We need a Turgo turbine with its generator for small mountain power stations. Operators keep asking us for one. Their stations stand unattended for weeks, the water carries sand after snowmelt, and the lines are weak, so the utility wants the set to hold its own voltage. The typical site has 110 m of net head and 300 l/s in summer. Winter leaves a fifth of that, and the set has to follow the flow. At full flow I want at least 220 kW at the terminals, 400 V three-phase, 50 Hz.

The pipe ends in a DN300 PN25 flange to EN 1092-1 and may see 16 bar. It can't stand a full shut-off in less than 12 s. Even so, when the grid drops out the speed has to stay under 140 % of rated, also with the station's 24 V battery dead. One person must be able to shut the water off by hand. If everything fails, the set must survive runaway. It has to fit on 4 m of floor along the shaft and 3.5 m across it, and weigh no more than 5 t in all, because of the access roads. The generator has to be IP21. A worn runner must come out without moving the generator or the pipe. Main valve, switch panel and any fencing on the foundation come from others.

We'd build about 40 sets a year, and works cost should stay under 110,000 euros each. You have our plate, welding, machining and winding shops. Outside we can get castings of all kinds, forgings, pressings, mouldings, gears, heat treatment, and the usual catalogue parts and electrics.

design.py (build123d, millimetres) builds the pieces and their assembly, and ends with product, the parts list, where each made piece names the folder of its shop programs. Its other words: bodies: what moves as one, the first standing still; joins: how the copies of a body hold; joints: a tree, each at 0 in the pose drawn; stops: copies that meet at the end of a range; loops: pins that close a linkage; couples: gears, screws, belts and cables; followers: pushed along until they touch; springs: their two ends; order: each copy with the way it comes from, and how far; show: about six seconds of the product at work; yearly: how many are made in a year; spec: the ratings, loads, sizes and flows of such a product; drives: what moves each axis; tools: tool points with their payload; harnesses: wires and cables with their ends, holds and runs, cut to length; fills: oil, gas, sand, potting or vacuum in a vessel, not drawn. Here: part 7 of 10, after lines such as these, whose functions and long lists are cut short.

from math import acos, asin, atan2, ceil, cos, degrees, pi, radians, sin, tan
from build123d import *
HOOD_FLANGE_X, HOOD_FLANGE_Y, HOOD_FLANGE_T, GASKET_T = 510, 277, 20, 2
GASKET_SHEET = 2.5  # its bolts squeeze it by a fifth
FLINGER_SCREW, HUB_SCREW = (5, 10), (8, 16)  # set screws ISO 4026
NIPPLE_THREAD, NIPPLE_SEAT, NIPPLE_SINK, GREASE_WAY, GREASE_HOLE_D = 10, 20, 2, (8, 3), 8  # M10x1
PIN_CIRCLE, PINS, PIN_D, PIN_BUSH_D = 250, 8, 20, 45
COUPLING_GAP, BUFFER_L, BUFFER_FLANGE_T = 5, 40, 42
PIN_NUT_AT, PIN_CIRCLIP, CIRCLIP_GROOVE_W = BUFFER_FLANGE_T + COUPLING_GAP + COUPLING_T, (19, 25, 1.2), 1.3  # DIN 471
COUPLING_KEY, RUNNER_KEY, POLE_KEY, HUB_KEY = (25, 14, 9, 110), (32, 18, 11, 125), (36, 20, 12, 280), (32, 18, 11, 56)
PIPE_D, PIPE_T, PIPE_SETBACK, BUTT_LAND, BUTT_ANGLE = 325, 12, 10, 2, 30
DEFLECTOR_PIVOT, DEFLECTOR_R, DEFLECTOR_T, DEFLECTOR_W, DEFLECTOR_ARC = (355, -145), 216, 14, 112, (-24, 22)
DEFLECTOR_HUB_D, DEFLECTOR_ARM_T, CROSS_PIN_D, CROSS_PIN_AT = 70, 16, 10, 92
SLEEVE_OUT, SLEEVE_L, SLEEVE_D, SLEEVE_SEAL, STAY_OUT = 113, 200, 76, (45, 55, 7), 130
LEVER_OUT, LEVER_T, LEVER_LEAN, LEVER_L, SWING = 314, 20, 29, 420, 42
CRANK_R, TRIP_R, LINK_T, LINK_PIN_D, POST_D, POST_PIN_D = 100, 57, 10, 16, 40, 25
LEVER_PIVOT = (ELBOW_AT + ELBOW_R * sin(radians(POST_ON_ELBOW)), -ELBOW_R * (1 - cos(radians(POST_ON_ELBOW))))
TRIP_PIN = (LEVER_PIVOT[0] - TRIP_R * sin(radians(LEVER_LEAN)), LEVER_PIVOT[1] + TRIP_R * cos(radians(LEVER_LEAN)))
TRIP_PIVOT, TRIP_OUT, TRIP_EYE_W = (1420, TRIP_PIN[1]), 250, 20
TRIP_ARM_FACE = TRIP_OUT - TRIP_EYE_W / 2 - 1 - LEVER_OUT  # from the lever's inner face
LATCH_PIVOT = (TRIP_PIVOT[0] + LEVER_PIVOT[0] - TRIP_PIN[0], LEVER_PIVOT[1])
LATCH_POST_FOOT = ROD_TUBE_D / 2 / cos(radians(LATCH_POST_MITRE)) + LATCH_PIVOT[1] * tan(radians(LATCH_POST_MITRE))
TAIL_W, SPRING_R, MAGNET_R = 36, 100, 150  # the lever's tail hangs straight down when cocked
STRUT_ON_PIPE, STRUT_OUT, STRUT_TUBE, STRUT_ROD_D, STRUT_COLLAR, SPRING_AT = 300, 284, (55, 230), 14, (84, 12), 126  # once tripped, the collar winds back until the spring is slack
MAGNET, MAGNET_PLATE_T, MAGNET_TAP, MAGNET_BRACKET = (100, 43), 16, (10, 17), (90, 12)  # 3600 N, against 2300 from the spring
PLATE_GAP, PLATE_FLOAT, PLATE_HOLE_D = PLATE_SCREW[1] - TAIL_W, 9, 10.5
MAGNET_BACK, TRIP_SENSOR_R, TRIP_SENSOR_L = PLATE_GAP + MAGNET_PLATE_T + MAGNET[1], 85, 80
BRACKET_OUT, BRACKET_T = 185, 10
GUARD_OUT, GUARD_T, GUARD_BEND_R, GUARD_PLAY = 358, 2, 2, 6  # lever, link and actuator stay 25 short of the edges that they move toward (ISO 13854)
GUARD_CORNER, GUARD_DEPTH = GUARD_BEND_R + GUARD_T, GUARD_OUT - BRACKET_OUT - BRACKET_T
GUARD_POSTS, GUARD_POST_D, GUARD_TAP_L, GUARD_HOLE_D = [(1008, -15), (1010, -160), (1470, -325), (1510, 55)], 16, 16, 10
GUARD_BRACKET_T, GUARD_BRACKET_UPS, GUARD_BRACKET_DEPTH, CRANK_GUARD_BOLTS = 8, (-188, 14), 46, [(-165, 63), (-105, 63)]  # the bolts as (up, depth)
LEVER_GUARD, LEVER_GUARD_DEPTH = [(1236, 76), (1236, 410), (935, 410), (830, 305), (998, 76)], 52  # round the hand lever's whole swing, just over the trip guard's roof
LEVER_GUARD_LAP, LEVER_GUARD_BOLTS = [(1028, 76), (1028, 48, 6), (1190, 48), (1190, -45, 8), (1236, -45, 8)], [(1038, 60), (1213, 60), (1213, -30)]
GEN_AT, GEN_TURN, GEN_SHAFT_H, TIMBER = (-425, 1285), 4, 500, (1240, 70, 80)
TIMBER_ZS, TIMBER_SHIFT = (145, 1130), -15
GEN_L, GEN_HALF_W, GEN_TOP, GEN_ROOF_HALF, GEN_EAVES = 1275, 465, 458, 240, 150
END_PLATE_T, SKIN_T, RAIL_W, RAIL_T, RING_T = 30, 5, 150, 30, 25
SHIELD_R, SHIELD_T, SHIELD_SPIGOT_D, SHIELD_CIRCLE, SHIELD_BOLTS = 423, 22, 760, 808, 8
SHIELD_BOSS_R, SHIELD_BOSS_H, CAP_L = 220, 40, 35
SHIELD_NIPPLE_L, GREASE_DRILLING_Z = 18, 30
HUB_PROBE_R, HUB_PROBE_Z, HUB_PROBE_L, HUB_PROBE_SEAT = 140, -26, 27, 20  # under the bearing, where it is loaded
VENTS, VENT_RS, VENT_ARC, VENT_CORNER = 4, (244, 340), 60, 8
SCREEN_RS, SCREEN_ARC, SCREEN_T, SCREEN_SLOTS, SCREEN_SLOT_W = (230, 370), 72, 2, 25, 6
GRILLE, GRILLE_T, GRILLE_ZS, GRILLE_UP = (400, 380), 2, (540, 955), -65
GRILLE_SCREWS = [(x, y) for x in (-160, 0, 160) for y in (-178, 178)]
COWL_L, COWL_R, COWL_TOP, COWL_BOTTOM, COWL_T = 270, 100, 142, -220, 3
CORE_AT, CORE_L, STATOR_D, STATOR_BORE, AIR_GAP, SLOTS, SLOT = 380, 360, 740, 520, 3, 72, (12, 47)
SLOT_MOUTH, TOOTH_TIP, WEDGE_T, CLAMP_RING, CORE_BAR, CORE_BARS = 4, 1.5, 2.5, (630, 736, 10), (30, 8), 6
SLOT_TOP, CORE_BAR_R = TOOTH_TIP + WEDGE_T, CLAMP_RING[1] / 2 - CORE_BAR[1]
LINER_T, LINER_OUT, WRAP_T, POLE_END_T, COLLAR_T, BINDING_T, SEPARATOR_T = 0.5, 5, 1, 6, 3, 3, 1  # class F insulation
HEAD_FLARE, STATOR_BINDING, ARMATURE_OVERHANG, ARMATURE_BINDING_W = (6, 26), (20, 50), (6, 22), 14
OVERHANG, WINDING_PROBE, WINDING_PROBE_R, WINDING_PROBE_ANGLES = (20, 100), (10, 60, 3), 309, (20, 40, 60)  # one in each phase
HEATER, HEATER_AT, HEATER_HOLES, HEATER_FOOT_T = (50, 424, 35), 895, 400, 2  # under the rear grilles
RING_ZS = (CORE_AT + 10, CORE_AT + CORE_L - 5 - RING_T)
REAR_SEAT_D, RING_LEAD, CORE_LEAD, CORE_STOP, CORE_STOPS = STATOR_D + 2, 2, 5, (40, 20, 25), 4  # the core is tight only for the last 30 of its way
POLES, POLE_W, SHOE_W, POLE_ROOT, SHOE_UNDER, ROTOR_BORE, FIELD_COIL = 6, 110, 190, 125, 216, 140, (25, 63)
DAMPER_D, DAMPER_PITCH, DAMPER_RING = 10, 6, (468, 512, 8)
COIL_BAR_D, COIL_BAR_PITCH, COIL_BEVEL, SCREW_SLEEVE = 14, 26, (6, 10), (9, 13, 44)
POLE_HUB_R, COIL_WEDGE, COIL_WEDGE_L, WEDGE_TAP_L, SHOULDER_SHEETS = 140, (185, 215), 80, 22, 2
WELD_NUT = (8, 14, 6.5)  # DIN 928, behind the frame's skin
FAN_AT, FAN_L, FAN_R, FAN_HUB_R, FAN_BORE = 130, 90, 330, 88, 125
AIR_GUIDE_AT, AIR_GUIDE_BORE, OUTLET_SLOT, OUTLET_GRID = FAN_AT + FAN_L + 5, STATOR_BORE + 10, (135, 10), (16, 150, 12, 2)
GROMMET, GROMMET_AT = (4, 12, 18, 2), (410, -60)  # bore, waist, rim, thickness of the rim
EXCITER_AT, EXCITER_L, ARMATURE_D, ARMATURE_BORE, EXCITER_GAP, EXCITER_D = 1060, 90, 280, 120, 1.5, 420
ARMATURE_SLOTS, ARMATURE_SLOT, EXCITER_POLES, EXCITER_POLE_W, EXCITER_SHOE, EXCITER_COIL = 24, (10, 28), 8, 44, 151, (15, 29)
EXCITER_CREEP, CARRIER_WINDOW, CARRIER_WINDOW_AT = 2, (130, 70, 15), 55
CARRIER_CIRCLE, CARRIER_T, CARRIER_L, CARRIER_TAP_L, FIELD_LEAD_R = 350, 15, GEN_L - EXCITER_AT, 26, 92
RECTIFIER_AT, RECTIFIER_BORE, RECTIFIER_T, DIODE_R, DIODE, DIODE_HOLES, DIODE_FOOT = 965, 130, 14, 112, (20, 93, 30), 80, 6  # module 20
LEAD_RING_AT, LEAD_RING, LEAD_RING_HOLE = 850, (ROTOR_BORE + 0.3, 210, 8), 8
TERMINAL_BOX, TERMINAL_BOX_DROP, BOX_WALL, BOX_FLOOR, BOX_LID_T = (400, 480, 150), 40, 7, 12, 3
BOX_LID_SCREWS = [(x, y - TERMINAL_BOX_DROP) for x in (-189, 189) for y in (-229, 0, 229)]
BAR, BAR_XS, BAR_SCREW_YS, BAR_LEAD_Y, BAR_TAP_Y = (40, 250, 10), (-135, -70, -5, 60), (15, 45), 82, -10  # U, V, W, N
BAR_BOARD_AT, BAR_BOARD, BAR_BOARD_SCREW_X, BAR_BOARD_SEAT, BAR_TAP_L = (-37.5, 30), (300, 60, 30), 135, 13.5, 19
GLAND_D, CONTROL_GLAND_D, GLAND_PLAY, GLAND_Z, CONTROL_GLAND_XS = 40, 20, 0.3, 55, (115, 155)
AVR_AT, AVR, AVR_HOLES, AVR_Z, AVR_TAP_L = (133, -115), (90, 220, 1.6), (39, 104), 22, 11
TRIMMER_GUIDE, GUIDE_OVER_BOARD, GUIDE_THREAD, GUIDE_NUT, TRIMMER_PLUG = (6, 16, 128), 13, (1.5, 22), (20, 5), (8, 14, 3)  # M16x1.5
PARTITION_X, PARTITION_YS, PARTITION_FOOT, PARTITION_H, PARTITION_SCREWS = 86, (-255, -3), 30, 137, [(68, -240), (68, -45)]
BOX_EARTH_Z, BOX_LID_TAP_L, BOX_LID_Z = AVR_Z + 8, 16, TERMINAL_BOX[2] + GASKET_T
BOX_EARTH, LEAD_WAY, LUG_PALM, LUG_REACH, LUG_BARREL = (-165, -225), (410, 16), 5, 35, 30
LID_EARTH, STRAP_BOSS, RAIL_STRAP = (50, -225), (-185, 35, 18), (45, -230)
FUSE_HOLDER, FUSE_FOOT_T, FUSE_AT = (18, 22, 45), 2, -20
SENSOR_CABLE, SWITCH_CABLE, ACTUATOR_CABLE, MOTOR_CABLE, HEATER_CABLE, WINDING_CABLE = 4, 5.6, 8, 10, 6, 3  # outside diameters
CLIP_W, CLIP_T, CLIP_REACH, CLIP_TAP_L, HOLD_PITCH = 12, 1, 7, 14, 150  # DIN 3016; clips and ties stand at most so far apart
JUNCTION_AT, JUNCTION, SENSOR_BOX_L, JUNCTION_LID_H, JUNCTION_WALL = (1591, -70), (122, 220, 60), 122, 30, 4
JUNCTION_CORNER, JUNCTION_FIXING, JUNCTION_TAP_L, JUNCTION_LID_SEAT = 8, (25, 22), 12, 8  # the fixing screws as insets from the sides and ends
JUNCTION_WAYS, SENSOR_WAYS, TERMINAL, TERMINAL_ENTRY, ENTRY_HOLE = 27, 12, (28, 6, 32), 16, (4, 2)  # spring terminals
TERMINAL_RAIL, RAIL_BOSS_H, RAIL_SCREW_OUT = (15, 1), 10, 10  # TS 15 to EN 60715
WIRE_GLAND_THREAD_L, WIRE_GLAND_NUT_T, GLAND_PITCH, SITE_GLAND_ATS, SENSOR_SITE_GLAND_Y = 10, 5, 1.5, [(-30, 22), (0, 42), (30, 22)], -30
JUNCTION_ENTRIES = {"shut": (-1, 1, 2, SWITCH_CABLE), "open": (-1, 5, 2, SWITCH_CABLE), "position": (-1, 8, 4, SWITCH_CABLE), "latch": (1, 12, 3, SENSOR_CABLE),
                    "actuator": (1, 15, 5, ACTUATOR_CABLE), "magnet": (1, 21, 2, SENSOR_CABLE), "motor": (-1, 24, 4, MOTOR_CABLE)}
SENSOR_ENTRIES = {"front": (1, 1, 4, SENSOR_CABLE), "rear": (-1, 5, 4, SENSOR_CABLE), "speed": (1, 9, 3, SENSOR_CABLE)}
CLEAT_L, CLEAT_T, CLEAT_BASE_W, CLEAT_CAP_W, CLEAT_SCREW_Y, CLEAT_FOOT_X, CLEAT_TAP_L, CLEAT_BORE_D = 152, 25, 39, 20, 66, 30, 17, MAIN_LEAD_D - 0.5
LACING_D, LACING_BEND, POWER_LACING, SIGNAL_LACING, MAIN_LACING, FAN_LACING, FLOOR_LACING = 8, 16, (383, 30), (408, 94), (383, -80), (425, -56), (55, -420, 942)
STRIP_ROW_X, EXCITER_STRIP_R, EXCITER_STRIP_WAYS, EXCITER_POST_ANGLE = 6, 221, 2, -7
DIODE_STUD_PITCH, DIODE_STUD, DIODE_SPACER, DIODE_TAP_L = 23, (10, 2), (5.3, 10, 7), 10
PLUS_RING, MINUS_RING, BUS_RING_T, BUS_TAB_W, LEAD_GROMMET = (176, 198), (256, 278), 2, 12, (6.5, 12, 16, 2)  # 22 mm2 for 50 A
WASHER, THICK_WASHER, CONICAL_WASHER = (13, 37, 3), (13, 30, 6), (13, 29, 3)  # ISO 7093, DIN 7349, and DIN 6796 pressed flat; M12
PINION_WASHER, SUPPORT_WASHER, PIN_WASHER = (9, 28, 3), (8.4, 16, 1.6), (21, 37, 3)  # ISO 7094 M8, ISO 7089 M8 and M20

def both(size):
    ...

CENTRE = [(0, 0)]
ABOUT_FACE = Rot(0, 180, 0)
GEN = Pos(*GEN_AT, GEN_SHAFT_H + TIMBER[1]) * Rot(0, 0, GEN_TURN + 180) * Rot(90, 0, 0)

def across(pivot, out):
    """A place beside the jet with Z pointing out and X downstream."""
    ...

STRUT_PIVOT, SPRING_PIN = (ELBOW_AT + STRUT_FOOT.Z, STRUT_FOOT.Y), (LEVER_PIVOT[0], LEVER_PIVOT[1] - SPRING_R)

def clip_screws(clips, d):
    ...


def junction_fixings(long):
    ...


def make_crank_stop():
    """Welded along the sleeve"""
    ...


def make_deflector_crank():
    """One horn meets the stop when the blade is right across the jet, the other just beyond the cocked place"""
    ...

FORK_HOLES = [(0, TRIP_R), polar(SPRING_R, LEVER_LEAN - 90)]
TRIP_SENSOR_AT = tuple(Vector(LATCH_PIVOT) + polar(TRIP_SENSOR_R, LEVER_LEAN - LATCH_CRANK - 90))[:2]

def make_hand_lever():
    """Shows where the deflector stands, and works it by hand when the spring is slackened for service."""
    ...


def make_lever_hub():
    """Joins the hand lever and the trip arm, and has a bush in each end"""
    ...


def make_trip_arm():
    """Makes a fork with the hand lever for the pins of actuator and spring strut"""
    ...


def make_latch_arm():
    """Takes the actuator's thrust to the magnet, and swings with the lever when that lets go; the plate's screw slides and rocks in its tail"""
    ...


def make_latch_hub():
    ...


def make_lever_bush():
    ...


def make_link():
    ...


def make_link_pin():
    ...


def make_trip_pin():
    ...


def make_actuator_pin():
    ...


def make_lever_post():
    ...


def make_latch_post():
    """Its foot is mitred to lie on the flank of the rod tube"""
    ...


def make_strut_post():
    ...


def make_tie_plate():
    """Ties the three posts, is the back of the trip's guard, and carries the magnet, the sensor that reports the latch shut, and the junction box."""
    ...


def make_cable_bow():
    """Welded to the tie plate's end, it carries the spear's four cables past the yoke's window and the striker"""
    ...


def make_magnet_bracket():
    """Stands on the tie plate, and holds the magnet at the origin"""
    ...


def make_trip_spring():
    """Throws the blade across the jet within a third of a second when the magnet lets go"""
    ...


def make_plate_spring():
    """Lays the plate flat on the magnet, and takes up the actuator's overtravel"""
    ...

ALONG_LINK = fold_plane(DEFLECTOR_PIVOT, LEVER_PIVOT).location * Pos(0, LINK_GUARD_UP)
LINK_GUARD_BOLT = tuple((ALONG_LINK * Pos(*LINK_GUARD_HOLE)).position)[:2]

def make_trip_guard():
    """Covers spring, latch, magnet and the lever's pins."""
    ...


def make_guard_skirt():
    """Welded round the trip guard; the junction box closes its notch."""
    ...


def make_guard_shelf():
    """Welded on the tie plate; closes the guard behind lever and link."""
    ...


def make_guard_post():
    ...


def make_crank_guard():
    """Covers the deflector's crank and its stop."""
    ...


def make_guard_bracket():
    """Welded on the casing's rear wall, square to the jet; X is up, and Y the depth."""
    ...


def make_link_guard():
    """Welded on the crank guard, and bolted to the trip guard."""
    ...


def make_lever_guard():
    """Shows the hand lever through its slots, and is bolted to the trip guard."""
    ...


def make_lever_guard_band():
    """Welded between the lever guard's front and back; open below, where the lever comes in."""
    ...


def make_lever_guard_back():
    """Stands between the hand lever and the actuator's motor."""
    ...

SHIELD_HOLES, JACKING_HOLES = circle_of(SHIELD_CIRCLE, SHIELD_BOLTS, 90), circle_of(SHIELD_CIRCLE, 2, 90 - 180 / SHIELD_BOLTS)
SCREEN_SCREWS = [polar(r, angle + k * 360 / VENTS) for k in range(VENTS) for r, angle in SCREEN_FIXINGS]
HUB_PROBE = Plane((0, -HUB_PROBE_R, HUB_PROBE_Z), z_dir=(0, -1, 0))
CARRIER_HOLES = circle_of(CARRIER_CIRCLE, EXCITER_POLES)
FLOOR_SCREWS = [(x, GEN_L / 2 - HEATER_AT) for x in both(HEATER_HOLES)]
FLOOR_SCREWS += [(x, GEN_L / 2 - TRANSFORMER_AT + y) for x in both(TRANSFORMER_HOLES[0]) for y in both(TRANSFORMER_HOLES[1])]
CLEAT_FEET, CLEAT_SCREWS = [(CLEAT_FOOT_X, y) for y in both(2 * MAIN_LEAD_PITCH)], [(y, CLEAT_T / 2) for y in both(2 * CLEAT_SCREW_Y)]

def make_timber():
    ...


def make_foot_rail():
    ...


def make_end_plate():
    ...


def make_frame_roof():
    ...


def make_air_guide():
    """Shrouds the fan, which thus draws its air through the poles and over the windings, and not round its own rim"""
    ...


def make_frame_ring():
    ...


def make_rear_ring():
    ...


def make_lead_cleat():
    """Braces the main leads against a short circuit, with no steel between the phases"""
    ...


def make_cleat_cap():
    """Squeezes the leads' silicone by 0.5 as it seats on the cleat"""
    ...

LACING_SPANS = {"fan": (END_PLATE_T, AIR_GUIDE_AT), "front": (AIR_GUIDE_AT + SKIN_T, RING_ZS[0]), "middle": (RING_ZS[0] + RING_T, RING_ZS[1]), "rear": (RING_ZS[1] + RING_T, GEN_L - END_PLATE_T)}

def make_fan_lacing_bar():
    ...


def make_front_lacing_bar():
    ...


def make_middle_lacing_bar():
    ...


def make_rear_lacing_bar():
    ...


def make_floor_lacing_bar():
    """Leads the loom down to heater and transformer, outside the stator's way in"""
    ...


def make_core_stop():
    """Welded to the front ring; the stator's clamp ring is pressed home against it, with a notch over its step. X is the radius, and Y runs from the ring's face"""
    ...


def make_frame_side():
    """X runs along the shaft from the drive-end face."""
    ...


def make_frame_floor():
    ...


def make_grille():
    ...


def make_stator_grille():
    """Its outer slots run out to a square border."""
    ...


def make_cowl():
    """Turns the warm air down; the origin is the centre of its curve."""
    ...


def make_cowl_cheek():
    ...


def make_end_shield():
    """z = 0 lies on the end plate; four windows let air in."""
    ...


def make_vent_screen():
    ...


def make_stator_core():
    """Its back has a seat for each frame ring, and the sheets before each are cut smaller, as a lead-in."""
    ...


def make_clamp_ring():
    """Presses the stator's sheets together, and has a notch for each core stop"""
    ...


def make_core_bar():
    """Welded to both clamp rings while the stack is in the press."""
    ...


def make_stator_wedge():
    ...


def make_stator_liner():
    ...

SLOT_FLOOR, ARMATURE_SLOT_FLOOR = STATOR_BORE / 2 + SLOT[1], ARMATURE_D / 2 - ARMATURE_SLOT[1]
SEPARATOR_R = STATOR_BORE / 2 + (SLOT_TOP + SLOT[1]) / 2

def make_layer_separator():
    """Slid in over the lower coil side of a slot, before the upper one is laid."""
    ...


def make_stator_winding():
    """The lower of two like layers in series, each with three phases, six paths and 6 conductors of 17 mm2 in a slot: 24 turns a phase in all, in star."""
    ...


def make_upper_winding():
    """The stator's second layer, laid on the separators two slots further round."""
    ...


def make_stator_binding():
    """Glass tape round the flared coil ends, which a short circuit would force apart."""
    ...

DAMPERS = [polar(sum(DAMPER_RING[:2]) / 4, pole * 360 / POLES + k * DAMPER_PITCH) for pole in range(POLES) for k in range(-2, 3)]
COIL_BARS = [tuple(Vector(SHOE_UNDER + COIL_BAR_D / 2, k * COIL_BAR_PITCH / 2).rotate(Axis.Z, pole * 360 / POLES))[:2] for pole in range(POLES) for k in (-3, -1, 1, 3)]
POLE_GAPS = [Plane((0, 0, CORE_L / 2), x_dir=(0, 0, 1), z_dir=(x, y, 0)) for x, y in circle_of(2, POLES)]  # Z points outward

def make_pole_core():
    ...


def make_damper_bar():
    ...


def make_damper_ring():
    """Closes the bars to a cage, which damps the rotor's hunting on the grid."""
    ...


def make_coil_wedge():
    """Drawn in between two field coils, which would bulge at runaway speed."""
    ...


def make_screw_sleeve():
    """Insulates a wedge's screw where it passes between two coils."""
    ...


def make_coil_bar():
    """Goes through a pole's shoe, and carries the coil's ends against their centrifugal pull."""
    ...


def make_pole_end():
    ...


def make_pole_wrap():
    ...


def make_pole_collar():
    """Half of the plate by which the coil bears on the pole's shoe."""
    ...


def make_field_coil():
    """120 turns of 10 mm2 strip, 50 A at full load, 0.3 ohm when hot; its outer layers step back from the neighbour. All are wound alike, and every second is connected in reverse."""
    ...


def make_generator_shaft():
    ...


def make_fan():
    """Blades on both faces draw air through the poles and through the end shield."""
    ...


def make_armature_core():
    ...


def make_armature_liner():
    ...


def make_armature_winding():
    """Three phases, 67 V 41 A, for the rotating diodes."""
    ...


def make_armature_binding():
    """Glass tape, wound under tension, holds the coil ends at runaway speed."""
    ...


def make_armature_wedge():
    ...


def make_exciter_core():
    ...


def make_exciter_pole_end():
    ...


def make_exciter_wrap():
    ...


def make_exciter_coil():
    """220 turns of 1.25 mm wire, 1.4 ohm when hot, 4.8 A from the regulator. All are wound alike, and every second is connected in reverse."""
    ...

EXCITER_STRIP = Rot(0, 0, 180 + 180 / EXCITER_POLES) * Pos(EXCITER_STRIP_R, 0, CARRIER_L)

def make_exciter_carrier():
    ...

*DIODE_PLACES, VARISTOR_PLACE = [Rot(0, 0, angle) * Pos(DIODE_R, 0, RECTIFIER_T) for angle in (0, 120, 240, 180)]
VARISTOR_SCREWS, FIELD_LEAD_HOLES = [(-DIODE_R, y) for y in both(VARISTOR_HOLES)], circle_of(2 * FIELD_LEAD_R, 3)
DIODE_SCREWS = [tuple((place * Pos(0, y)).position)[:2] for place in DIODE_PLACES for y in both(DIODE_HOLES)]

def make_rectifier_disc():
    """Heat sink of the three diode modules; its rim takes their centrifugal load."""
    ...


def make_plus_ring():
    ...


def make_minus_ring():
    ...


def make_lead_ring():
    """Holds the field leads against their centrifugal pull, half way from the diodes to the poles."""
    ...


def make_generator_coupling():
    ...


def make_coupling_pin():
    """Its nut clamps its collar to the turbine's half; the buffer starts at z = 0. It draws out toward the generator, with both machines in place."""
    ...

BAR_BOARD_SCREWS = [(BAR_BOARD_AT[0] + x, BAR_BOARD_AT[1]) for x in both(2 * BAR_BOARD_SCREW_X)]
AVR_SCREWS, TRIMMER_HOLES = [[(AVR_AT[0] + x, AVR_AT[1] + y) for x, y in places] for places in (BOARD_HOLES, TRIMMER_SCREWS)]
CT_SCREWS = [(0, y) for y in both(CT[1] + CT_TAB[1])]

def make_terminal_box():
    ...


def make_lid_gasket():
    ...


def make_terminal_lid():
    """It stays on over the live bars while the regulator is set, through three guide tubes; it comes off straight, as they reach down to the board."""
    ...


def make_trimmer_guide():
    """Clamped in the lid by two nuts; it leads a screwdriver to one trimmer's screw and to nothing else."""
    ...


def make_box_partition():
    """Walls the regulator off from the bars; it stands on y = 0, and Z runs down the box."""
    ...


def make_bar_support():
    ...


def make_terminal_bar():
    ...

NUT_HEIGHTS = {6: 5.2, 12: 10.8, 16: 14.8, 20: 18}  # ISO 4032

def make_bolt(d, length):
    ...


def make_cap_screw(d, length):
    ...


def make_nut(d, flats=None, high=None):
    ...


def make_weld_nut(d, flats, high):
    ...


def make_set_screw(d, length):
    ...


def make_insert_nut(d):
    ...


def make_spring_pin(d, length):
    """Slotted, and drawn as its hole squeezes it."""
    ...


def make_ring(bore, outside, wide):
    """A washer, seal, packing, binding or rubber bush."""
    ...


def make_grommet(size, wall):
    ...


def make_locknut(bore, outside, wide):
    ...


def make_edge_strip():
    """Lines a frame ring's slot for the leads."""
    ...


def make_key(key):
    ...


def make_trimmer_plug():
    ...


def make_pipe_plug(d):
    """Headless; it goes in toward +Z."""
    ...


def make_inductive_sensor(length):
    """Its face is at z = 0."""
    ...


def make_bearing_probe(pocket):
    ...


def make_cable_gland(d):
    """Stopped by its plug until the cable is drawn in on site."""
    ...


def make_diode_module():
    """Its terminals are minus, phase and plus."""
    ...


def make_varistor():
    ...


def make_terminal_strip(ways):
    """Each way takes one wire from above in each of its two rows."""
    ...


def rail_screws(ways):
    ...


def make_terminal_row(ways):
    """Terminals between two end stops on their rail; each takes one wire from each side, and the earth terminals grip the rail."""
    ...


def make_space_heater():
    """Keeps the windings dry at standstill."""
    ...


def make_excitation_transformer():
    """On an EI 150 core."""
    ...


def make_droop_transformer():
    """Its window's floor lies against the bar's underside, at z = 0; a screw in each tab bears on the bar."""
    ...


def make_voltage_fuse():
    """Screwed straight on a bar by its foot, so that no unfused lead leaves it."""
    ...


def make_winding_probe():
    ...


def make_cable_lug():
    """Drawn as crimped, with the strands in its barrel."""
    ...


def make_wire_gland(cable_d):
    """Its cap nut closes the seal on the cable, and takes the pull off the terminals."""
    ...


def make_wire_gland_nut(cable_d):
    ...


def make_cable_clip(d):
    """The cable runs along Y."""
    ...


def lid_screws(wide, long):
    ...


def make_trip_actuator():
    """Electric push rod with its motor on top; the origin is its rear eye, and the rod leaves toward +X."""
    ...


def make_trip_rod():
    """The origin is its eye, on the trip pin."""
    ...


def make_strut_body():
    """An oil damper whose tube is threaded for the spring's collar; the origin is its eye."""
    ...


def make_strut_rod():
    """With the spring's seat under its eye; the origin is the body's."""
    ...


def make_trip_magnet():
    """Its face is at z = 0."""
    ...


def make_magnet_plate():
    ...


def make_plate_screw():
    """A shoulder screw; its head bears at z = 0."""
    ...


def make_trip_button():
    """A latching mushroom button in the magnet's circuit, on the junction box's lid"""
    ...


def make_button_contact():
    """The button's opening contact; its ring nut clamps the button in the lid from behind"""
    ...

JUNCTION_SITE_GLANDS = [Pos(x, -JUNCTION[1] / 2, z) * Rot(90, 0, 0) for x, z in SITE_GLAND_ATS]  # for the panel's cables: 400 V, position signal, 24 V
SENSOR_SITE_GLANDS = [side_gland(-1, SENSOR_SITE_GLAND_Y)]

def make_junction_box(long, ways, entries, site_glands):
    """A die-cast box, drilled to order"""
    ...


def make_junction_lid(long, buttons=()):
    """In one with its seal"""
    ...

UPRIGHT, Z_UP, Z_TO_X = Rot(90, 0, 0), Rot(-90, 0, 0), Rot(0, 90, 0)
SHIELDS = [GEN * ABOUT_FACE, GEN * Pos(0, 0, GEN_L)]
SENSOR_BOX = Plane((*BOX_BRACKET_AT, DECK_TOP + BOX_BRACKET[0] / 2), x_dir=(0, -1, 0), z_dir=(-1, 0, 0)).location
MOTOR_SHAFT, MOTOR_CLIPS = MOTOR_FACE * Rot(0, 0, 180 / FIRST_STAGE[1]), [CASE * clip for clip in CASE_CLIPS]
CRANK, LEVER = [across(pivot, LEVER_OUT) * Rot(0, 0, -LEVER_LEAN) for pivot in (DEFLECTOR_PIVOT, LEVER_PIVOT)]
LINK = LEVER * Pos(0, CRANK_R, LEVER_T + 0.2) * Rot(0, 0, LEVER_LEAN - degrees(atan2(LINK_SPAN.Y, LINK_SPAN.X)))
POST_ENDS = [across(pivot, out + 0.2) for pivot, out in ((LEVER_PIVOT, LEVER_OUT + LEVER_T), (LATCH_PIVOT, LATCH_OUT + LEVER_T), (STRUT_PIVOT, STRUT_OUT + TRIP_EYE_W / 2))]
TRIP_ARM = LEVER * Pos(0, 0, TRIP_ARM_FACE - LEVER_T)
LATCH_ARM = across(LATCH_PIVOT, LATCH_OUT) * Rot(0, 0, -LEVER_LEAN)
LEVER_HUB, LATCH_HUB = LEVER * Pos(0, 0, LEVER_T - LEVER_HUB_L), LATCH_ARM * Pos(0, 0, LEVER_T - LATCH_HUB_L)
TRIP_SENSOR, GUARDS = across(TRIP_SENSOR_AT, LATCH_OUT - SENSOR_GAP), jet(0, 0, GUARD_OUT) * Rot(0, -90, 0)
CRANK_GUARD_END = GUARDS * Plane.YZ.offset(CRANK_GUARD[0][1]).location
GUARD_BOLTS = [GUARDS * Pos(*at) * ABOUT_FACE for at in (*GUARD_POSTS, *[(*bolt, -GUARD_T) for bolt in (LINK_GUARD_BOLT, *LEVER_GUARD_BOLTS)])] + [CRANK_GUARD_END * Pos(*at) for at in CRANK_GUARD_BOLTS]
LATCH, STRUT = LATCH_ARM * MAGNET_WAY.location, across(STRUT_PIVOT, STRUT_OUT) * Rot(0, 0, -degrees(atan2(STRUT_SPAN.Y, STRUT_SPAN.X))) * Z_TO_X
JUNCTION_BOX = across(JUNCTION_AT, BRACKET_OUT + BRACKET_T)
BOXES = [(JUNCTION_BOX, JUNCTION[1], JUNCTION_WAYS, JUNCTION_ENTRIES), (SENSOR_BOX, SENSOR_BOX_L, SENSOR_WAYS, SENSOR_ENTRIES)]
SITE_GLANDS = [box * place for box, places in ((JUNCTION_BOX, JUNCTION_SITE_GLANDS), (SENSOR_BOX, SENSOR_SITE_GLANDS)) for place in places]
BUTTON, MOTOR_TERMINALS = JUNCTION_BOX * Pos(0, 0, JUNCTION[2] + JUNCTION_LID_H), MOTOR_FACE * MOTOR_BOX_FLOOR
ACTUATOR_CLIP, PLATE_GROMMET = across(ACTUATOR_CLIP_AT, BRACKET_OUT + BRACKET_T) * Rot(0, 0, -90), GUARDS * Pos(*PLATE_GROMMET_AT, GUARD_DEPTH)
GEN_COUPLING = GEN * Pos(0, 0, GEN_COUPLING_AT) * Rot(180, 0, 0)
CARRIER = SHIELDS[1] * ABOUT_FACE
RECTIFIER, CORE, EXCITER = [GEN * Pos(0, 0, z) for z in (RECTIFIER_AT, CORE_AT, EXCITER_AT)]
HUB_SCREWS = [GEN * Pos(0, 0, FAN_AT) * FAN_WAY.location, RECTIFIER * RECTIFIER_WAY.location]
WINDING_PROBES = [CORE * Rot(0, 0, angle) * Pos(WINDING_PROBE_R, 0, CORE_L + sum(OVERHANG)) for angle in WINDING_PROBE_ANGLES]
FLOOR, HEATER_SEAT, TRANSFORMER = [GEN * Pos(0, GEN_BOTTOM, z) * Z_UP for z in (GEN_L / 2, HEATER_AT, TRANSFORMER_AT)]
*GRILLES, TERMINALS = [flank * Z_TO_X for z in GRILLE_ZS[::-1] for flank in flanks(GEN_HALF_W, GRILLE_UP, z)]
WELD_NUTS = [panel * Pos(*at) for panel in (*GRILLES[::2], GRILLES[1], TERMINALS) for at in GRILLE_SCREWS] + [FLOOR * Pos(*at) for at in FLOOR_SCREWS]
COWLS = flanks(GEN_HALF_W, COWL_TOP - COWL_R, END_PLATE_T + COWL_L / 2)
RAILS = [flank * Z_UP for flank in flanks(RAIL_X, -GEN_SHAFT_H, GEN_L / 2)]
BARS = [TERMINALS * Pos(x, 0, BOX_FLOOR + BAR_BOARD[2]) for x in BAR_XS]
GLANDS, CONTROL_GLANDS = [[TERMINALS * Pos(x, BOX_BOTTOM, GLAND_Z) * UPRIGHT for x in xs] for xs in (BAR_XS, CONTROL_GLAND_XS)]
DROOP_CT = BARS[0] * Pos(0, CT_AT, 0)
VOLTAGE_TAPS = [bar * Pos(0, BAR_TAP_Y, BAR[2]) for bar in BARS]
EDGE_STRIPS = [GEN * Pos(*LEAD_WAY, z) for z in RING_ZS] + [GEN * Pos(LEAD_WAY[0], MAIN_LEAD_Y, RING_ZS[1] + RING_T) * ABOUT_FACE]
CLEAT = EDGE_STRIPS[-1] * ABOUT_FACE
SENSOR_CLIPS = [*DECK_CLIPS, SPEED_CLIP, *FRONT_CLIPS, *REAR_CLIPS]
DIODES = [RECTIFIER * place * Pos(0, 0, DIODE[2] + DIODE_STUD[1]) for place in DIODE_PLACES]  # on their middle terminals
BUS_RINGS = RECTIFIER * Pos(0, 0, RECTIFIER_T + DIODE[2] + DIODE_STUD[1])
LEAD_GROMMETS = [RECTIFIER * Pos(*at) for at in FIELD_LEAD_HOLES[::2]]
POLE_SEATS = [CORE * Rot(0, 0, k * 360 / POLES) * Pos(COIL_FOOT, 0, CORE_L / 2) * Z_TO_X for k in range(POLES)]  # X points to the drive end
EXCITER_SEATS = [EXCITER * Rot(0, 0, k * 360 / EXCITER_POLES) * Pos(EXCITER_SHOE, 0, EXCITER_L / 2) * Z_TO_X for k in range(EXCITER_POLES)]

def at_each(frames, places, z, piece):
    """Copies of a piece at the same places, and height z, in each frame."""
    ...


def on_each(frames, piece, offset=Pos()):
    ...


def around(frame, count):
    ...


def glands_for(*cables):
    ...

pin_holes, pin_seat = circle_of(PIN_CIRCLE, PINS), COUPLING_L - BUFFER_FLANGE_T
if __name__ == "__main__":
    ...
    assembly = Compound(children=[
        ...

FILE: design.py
        *at_each([across(DEFLECTOR_PIVOT, CROSS_PIN_AT) * Z_UP, CRANK * Pos(0, 0, LEVER_T / 2) * Z_TO_X], CENTRE, -35, make_spring_pin(CROSS_PIN_D, 70)),  # Cross pin
        CRANK * make_deflector_crank(),  # Deflector crank-1
        CRANK * Rot(0, 0, 180 + SWING / 2) * Pos(SLEEVE_D / 2, 0, LEVER_T) * make_crank_stop(),  # Crank stop-1
        LEVER * make_hand_lever(),  # Hand lever-1
        LEVER_HUB * make_lever_hub(),  # Lever hub-1
        TRIP_ARM * make_trip_arm(),  # Trip arm-1
        LATCH_ARM * make_latch_arm(),  # Latch arm-1
        LATCH_HUB * make_latch_hub(),  # Latch hub-1
        LATCH_ARM * Pos(0, TRIP_R) * ABOUT_FACE * make_actuator_pin(),  # Actuator pin-1
        *on_each([LEVER, LEVER_HUB, LATCH_ARM, LATCH_HUB], make_lever_bush()),  # Lever bush
        LINK * make_link(),  # Link-1
        *at_each([CRANK, LEVER], [(0, CRANK_R)], LEVER_T, make_link_pin()),  # Link pin
        *at_each([LEVER], FORK_HOLES, TRIP_ARM_FACE, make_trip_pin()),  # Trip pin
        across(LEVER_PIVOT, PIPE_D / 2) * make_lever_post(),  # Lever post-1
        across(LATCH_PIVOT, LATCH_POST_FOOT) * make_latch_post(),  # Latch post-1
        across(STRUT_PIVOT, PIPE_D / 2) * make_strut_post(),  # Strut post-1
        GUARDS * Pos(0, 0, GUARD_DEPTH) * make_tie_plate(),  # Tie plate-1
        GUARDS * Pos(0, 0, GUARD_DEPTH + BRACKET_T / 2) * make_cable_bow(),  # Cable bow-1
        *on_each(POST_ENDS, make_ring(*WASHER)),  # Washer
        *at_each(POST_ENDS, CENTRE, WASHER[2], make_bolt(12, 20)),  # Post bolt
        across(TRIP_PIVOT, TRIP_OUT) * make_trip_actuator(),  # Trip actuator-1
        across(TRIP_PIN, TRIP_OUT) * make_trip_rod(),  # Trip rod-1
        STRUT * make_strut_body(),  # Strut body-1
        STRUT * make_strut_rod(),  # Strut rod-1
        STRUT * Pos(0, 0, SPRING_AT - STRUT_COLLAR[1]) * make_locknut(STRUT_TUBE[0], *STRUT_COLLAR),  # Strut collar-1
        STRUT * Pos(0, 0, SPRING_AT) * make_trip_spring(),  # Trip spring-1
        LATCH * make_plate_spring(),  # Plate spring-1
        LATCH * Pos(0, 0, -TAIL_W) * ABOUT_FACE * make_plate_screw(),  # Plate screw-1
        LATCH * Pos(0, 0, PLATE_GAP) * make_magnet_plate(),  # Magnet plate-1
        LATCH * Pos(0, 0, PLATE_GAP + MAGNET_PLATE_T) * make_trip_magnet(),  # Trip magnet-1
        LATCH * Pos(0, 0, MAGNET_BACK) * make_magnet_bracket(),  # Magnet bracket-1
        LATCH * Pos(0, 0, MAGNET_BACK + MAGNET_BRACKET[1]) * make_cap_screw(10, 25),  # Magnet screw-1
        TRIP_SENSOR * make_inductive_sensor(TRIP_SENSOR_L),  # Trip sensor-1
        across(TRIP_SENSOR_AT, BRACKET_OUT + BRACKET_T) * make_nut(12, 17, 4),  # Sensor nut-2
        *at_each([GUARDS], GUARD_POSTS, GUARD_T, make_guard_post()),  # Guard post
        GUARDS * make_guard_shelf(),  # Guard shelf-1
        GUARDS * make_trip_guard(),  # Trip guard-1
        GUARDS * make_guard_skirt(),  # Guard skirt-1
        *at_each([GUARDS], [LINK_GUARD_BOLT, *LEVER_GUARD_BOLTS], GUARD_T, make_weld_nut(*WELD_NUT)),  # Guard nut
        CRANK_GUARD_END * Pos(0, 0, -GUARD_T - GUARD_BRACKET_T) * make_guard_bracket(),  # Guard bracket-1
        GUARDS * make_crank_guard(),  # Crank guard-1
        GUARDS * ALONG_LINK * Pos(0, 0, -GUARD_T) * make_link_guard(),  # Link guard-1
        GUARDS * Pos(0, 0, -GUARD_T) * make_lever_guard(),  # Lever guard-1
        GUARDS * make_lever_guard_band(),  # Lever guard band-1
        GUARDS * Pos(0, 0, LEVER_GUARD_DEPTH) * make_lever_guard_back(),  # Lever guard back-1
        *on_each(GUARD_BOLTS, make_bolt(8, 12)),  # Guard bolt

        JUNCTION_BOX * make_junction_box(JUNCTION[1], JUNCTION_WAYS, JUNCTION_ENTRIES, JUNCTION_SITE_GLANDS),  # Junction box-1
        JUNCTION_BOX * Pos(0, 0, RAIL_BOSS_H) * make_terminal_row(JUNCTION_WAYS),  # Junction terminals-1
        JUNCTION_BOX * Pos(0, 0, JUNCTION[2]) * make_junction_lid(JUNCTION[1], CENTRE),  # Junction lid-1
        BUTTON * make_trip_button(),  # Trip button-1
        BUTTON * Pos(0, 0, -JUNCTION_WALL) * make_button_contact(),  # Button contact-1
        SENSOR_BOX * make_junction_box(SENSOR_BOX_L, SENSOR_WAYS, SENSOR_ENTRIES, SENSOR_SITE_GLANDS),  # Sensor box-1
        SENSOR_BOX * Pos(0, 0, RAIL_BOSS_H) * make_terminal_row(SENSOR_WAYS),  # Sensor terminals-1
        SENSOR_BOX * Pos(0, 0, JUNCTION[2]) * make_junction_lid(SENSOR_BOX_L),  # Sensor box lid-1
        *on_each([box * Pos(*at, JUNCTION_WALL) for box, long, *_ in BOXES for at in junction_fixings(long)], make_cap_screw(5, 12)),  # Junction bolt
        *on_each([box * Pos(*at, RAIL_BOSS_H + TERMINAL_RAIL[1]) for box, _, ways, _ in BOXES for at in rail_screws(ways)], make_cap_screw(4, 8)),  # Terminal row screw
        *on_each([box * Pos(*at, JUNCTION[2] + JUNCTION_LID_SEAT) for box, long, *_ in BOXES for at in lid_screws(JUNCTION[0], long)], make_cap_screw(4, 16)),  # Junction lid screw
        *on_each(glands_for(SENSOR_CABLE), make_wire_gland(SENSOR_CABLE)),  # Sensor cable gland
        *on_each(glands_for(SWITCH_CABLE), make_wire_gland(SWITCH_CABLE)),  # Switch cable gland
        *on_each(glands_for(ACTUATOR_CABLE), make_wire_gland(ACTUATOR_CABLE)),  # Actuator cable gland
        *on_each(glands_for(MOTOR_CABLE), make_wire_gland(MOTOR_CABLE)),  # Motor cable gland
        *at_each(glands_for(SENSOR_CABLE, SWITCH_CABLE), CENTRE, -JUNCTION_WALL - WIRE_GLAND_NUT_T, make_wire_gland_nut(SENSOR_CABLE)),  # Small gland nut
        *at_each(glands_for(ACTUATOR_CABLE), CENTRE, -JUNCTION_WALL - WIRE_GLAND_NUT_T, make_wire_gland_nut(ACTUATOR_CABLE)),  # Medium gland nut
        *at_each(glands_for(MOTOR_CABLE), CENTRE, -JUNCTION_WALL - WIRE_GLAND_NUT_T, make_wire_gland_nut(MOTOR_CABLE)),  # Large gland nut
        PLATE_GROMMET * make_grommet(GROMMET, BRACKET_T),  # Plate grommet-1
        *on_each(SENSOR_CLIPS, make_cable_clip(SENSOR_CABLE)),  # Sensor cable clip
        *on_each(MOTOR_CLIPS, make_cable_clip(MOTOR_CABLE)),  # Motor cable clip
        ACTUATOR_CLIP * make_cable_clip(ACTUATOR_CABLE),  # Actuator cable clip-1
        *on_each(clip_screws(SENSOR_CLIPS, SENSOR_CABLE) + clip_screws(MOTOR_CLIPS, MOTOR_CABLE) + clip_screws([ACTUATOR_CLIP], ACTUATOR_CABLE), make_cap_screw(5, 10), Pos(0, 0, 2 * CLIP_T)),  # Clip screw

        *on_each([GEN * Pos(TIMBER_SHIFT, -GEN_SHAFT_H - TIMBER[1] / 2, z) for z in TIMBER_ZS], make_timber()),  # Timber
        *on_each(RAILS, make_foot_rail()),  # Foot rail
        FLOOR * Pos(0, 0, -SKIN_T) * make_frame_floor(),  # Frame floor-1
        *on_each([GEN, GEN * Pos(0, 0, GEN_L) * ABOUT_FACE], make_end_plate()),  # End plate
        GEN * Pos(0, 0, RING_ZS[0]) * make_frame_ring(),  # Frame ring-1
        GEN * Pos(0, 0, RING_ZS[1]) * make_rear_ring(),  # Rear ring-1
        *on_each(around(GEN * Pos(0, 0, RING_ZS[0]) * Rot(0, 0, 180 / CORE_STOPS), CORE_STOPS), make_core_stop(), UPRIGHT),  # Core stop
        *on_each(EDGE_STRIPS, make_edge_strip()),  # Edge strip
        GEN * Pos(*FAN_LACING, LACING_SPANS["fan"][0]) * make_fan_lacing_bar(),  # Fan lacing bar-1
        GEN * Pos(*POWER_LACING, LACING_SPANS["front"][0]) * make_front_lacing_bar(),  # Front lacing bar-1
        *at_each([GEN], [POWER_LACING, SIGNAL_LACING, MAIN_LACING], LACING_SPANS["middle"][0], make_middle_lacing_bar()),  # Middle lacing bar
        *at_each([GEN], [POWER_LACING, SIGNAL_LACING], LACING_SPANS["rear"][0], make_rear_lacing_bar()),  # Rear lacing bar
        GEN * Pos(0, 0, FLOOR_LACING[2]) * make_floor_lacing_bar(),  # Floor lacing bar-1
        CLEAT * make_lead_cleat(),  # Lead cleat-1
        CLEAT * make_cleat_cap(),  # Cleat cap-1
        *on_each([CLEAT * Pos(*at, CLEAT_T) for at in CLEAT_FEET] + [CLEAT * Pos(-CLEAT_CAP_W, *at) * Rot(0, -90, 0) for at in CLEAT_SCREWS], make_cap_screw(6, 35)),  # Cleat screw
        GEN * Pos(0, 0, AIR_GUIDE_AT) * make_air_guide(),  # Air guide-1
        GEN * Pos(*GROMMET_AT, AIR_GUIDE_AT) * make_grommet(GROMMET, SKIN_T),  # Grommet-1
        *on_each([GEN * Pos(x, 0, 0) for x in (SKIN_T - GEN_HALF_W, GEN_HALF_W)], make_frame_side(), Plane.ZY.location),  # Frame side
        GEN * Pos(0, 0, END_PLATE_T) * make_frame_roof(),  # Frame roof-1
        *on_each(COWLS, make_cowl()),  # Cowl
        *on_each([cowl * Pos(0, 0, z) for cowl in COWLS for z in both(COWL_L - COWL_T)], make_cowl_cheek()),  # Cowl cheek
        *at_each(WELD_NUTS, CENTRE, -SKIN_T - WELD_NUT[2], make_weld_nut(*WELD_NUT)),  # Weld nut
        *on_each(GRILLES[:2], make_grille()),  # Grille
        GRILLES[2] * make_stator_grille(),  # Stator grille-1
        *at_each(GRILLES, GRILLE_SCREWS, GRILLE_T, make_bolt(8, 16)),  # Grille bolt
        *on_each(SHIELDS, make_end_shield()),  # End shield
        *at_each(SHIELDS, SHIELD_HOLES, SHIELD_T, make_bolt(16, 45)),  # Shield bolt
        *at_each([vent for shield in SHIELDS for vent in around(shield, VENTS)], CENTRE, SHIELD_T, make_vent_screen()),  # Vent screen
        *at_each(SHIELDS, SCREEN_SCREWS, SHIELD_T + SCREEN_T, make_bolt(6, 12)),  # Screen bolt
        *on_each(SHIELDS, make_pipe_plug(NIPPLE_THREAD), Pos(0, SHIELD_BOSS_R, GREASE_DRILLING_Z) * UPRIGHT),  # Grease way plug
        *on_each(SHIELDS, make_bearing_probe(HUB_PROBE_L), HUB_PROBE.location),  # Shield probe
        CORE * make_stator_core(),  # Stator core-1
        *on_each(around(CORE, SLOTS), make_stator_liner(), Pos(SLOT_FLOOR, 0) * Rot(0, 0, 180)),  # Stator liner
        *on_each(around(CORE, SLOTS), make_layer_separator(), Pos(SEPARATOR_R, 0)),  # Layer separator
        CORE * make_stator_winding(),  # Stator winding-1
        CORE * make_upper_winding(),  # Upper winding-1
        *at_each([CORE * ABOUT_FACE, CORE * Pos(0, 0, CORE_L)], CENTRE, OVERHANG[0], make_stator_binding()),  # Stator binding
        *on_each(around(CORE, SLOTS), make_stator_wedge(), Pos(STATOR_BORE / 2 + TOOTH_TIP, 0)),  # Stator wedge
        *on_each([CORE * Pos(0, 0, z) for z in (-CLAMP_RING[2], CORE_L)], make_clamp_ring()),  # Clamp ring
        *on_each(around(CORE, CORE_BARS), make_core_bar(), Pos(CORE_BAR_R + CORE_BAR[1] / 2, 0, CORE_L / 2)),  # Core bar
        *on_each(WINDING_PROBES, make_winding_probe()),  # Winding probe
        HEATER_SEAT * Rot(0, 0, 90) * make_space_heater(),  # Space heater-1
        TRANSFORMER * make_excitation_transformer(),  # Excitation transformer-1
        *at_each([FLOOR], FLOOR_SCREWS, HEATER_FOOT_T, make_bolt(8, 16)),  # Floor bolt
        GEN * make_generator_shaft(),  # Generator shaft-1
        CORE * make_pole_core(),  # Pole core-1
        GEN * Pos(ROTOR_BORE / 2, 0, CORE_AT + CORE_L / 2) * make_key(POLE_KEY),  # Pole key-1
        *on_each([pole * Pos(x, 0) for x in both(-CORE_L - POLE_END_T) for pole in POLE_SEATS], make_pole_end()),  # Pole end
        *at_each([CORE], COIL_BARS, CORE_L / 2, make_coil_bar()),  # Coil bar
        *on_each(POLE_SEATS, make_pole_wrap()),  # Pole wrap
        *at_each([pole * Rot(0, 0, end) for end in (0, 180) for pole in POLE_SEATS], CENTRE, FIELD_COIL[1], make_pole_collar()),  # Pole collar
        *on_each(POLE_SEATS, make_field_coil()),  # Field coil
        *at_each([CORE], DAMPERS, CORE_L / 2, make_damper_bar()),  # Damper bar
        *on_each([CORE * Pos(0, 0, z) for z in (-DAMPER_RING[2], CORE_L)], make_damper_ring()),  # Damper ring
        *on_each([CORE * gap.location for gap in POLE_GAPS], make_coil_wedge()),  # Coil wedge
        *at_each([CORE * gap.location for gap in POLE_GAPS], CENTRE, COIL_WEDGE[1], make_cap_screw(8, 90)),  # Wedge screw
        *at_each([CORE * gap.location for gap in POLE_GAPS], CENTRE, COIL_WEDGE[0] - SCREW_SLEEVE[2], make_screw_sleeve()),  # Screw sleeve
        GEN * Pos(0, 0, FAN_AT) * make_fan(),  # Fan-1
        *on_each([GEN * Pos(FAN_BORE / 2, 0, FAN_AT + FAN_L / 2), GEN * Pos(ARMATURE_BORE / 2, 0, EXCITER_AT + EXCITER_L / 2)], make_key(HUB_KEY)),  # Hub key
        EXCITER * make_armature_core(),  # Armature core-1
        *on_each(around(EXCITER, ARMATURE_SLOTS), make_armature_liner(), Pos(ARMATURE_SLOT_FLOOR, 0)),  # Armature liner
        EXCITER * make_armature_winding(),  # Armature winding-1
        *at_each([EXCITER * ABOUT_FACE, EXCITER * Pos(0, 0, EXCITER_L)], CENTRE, ARMATURE_OVERHANG[0], make_armature_binding()),  # Armature binding
        *on_each(around(EXCITER, ARMATURE_SLOTS), make_armature_wedge(), Pos(ARMATURE_D / 2 - SLOT_TOP, 0)),  # Armature wedge
        GEN * Pos(0, 0, LEAD_RING_AT) * make_lead_ring(),  # Lead ring-1
        RECTIFIER * make_rectifier_disc(),  # Rectifier disc-1
        *at_each(HUB_SCREWS, CENTRE, HUB_SCREW[1], make_set_screw(*HUB_SCREW)),  # Hub screw
        *on_each([RECTIFIER * place for place in DIODE_PLACES], make_diode_module()),  # Diode module
        RECTIFIER * VARISTOR_PLACE * make_varistor(),  # Varistor-1
        *at_each([RECTIFIER], DIODE_SCREWS + VARISTOR_SCREWS, RECTIFIER_T + DIODE_FOOT, make_cap_screw(5, 20)),  # Diode screw
        BUS_RINGS * make_plus_ring(),  # Plus ring-1
        BUS_RINGS * make_minus_ring(),  # Minus ring-1
        *at_each(DIODES, [(0, y) for y in both(2 * DIODE_STUD_PITCH)], BUS_RING_T, make_cap_screw(5, 10)),  # Bus screw
        *on_each(DIODES, make_ring(*DIODE_SPACER)),  # Phase spacer
        *at_each(DIODES, CENTRE, DIODE_SPACER[2], make_cap_screw(5, 16)),  # Phase screw
        *on_each(LEAD_GROMMETS, make_grommet(LEAD_GROMMET, RECTIFIER_T)),  # Lead grommet
        CARRIER * make_exciter_carrier(),  # Exciter carrier-1
        *at_each([CARRIER], CARRIER_HOLES, CARRIER_T, make_cap_screw(12, 35)),  # Carrier screw
        CARRIER * EXCITER_STRIP * make_terminal_strip(EXCITER_STRIP_WAYS),  # Exciter terminals-1
        EXCITER * make_exciter_core(),  # Exciter core-1
        *on_each([pole * Pos(x, 0) for x in both(-EXCITER_L - POLE_END_T) for pole in EXCITER_SEATS], make_exciter_pole_end()),  # Exciter pole end
        *on_each(EXCITER_SEATS, make_exciter_wrap()),  # Exciter wrap
        *at_each(EXCITER_SEATS, CENTRE, EXCITER_CREEP, make_exciter_coil()),  # Exciter coil
        GEN_COUPLING * make_generator_coupling(),  # Generator coupling-1
        *at_each([GEN_COUPLING], pin_holes, pin_seat, make_ring(PIN_D - 0.5, PIN_BUSH_D + 0.5, BUFFER_L)),  # Coupling bush
        *at_each([GEN_COUPLING], pin_holes, pin_seat, make_coupling_pin()),  # Coupling pin
        *at_each([GEN_COUPLING], pin_holes, pin_seat - PIN_WASHER[2], make_ring(*PIN_WASHER)),  # Buffer washer
        *at_each([GEN_COUPLING], pin_holes, pin_seat - PIN_WASHER[2] - PIN_CIRCLIP[2], make_ring(*PIN_CIRCLIP)),  # Buffer circlip
        *at_each([GEN_COUPLING], pin_holes, pin_seat + PIN_NUT_AT, make_insert_nut(16)),  # Coupling nut

        TERMINALS * make_terminal_box(),  # Terminal box-1
        *at_each([TERMINALS], GRILLE_SCREWS, BOX_FLOOR, make_cap_screw(8, 25)),  # Box screw
        TERMINALS * Pos(0, 0, BOX_LID_Z - (GASKET_T + GASKET_SHEET) / 2) * make_lid_gasket(),  # Lid gasket-1
        TERMINALS * Pos(0, 0, BOX_LID_Z) * make_terminal_lid(),  # Terminal lid-1
        *at_each([TERMINALS], TRIMMER_HOLES, AVR_Z + AVR[2] + GUIDE_OVER_BOARD, make_trimmer_guide()),  # Trimmer guide
        *at_each([TERMINALS * Pos(0, 0, z) for z in (-GUIDE_NUT[1], BOX_LID_T)], TRIMMER_HOLES, BOX_LID_Z, make_nut(TRIMMER_GUIDE[1], *GUIDE_NUT)),  # Guide nut
        *at_each([TERMINALS], TRIMMER_HOLES, AVR_Z + AVR[2] + GUIDE_OVER_BOARD + TRIMMER_GUIDE[2], make_trimmer_plug()),  # Trimmer plug
        TERMINALS * Pos(0, 0, BOX_FLOOR) * UPRIGHT * make_box_partition(),  # Box partition-1
        *at_each([TERMINALS], PARTITION_SCREWS, BOX_FLOOR + GUARD_T, make_cap_screw(5, 10)),  # Partition screw
        *at_each([TERMINALS], BOX_LID_SCREWS, BOX_LID_Z + BOX_LID_T, make_bolt(8, 16)),  # Box lid bolt
        TERMINALS * Pos(*LID_EARTH, BOX_LID_Z + BOX_LID_T) * make_bolt(6, 12),  # Lid earth bolt-1
        TERMINALS * Pos(*LID_EARTH, BOX_LID_Z) * ABOUT_FACE * make_insert_nut(6),  # Lid earth nut-1

        TERMINALS * Pos(*BAR_BOARD_AT, BOX_FLOOR) * make_bar_support(),  # Bar support-1
        *at_each([TERMINALS], BAR_BOARD_SCREWS, BOX_FLOOR + BAR_BOARD_SEAT, make_ring(*SUPPORT_WASHER)),  # Support washer
        *at_each([TERMINALS], BAR_BOARD_SCREWS, BOX_FLOOR + BAR_BOARD_SEAT + SUPPORT_WASHER[2], make_cap_screw(8, 25)),  # Support screw
        *on_each(BARS, make_terminal_bar()),  # Terminal bar
        *at_each(BARS, [(0, y) for y in BAR_SCREW_YS], BAR[2], make_cap_screw(8, 25)),  # Bar screw
        *on_each(VOLTAGE_TAPS[1:3], make_voltage_fuse()),  # Voltage fuse
        *on_each([tap * Pos(0, 0, z) for tap, z in zip(VOLTAGE_TAPS, (0, FUSE_FOOT_T, FUSE_FOOT_T, 0))], make_cap_screw(5, 10)),  # Voltage screw
        *at_each(BARS, [(0, BAR_LEAD_Y)], BAR[2], make_cable_lug()),  # Cable lug
        *at_each(BARS, [(0, BAR_LEAD_Y)], BAR[2] + LUG_PALM, make_bolt(12, 35)),  # Lug bolt
        *at_each(BARS, [(0, BAR_LEAD_Y)], -CONICAL_WASHER[2], make_ring(*CONICAL_WASHER)),  # Lug washer
        *at_each(BARS, [(0, BAR_LEAD_Y)], -CONICAL_WASHER[2] - NUT_HEIGHTS[12], make_nut(12)),  # Lug nut
        DROOP_CT * make_droop_transformer(),  # Droop transformer-1
        *at_each([DROOP_CT], CT_SCREWS, BAR[2] + 12, make_cap_screw(5, 12)),  # Droop screw
        *on_each(GLANDS, make_cable_gland(GLAND_D)),  # Power gland
        *at_each(GLANDS, CENTRE, -BOX_WALL - 6, make_nut(GLAND_D, 46, 6)),  # Power gland nut
        *on_each(CONTROL_GLANDS + SITE_GLANDS, make_cable_gland(CONTROL_GLAND_D)),  # Control gland
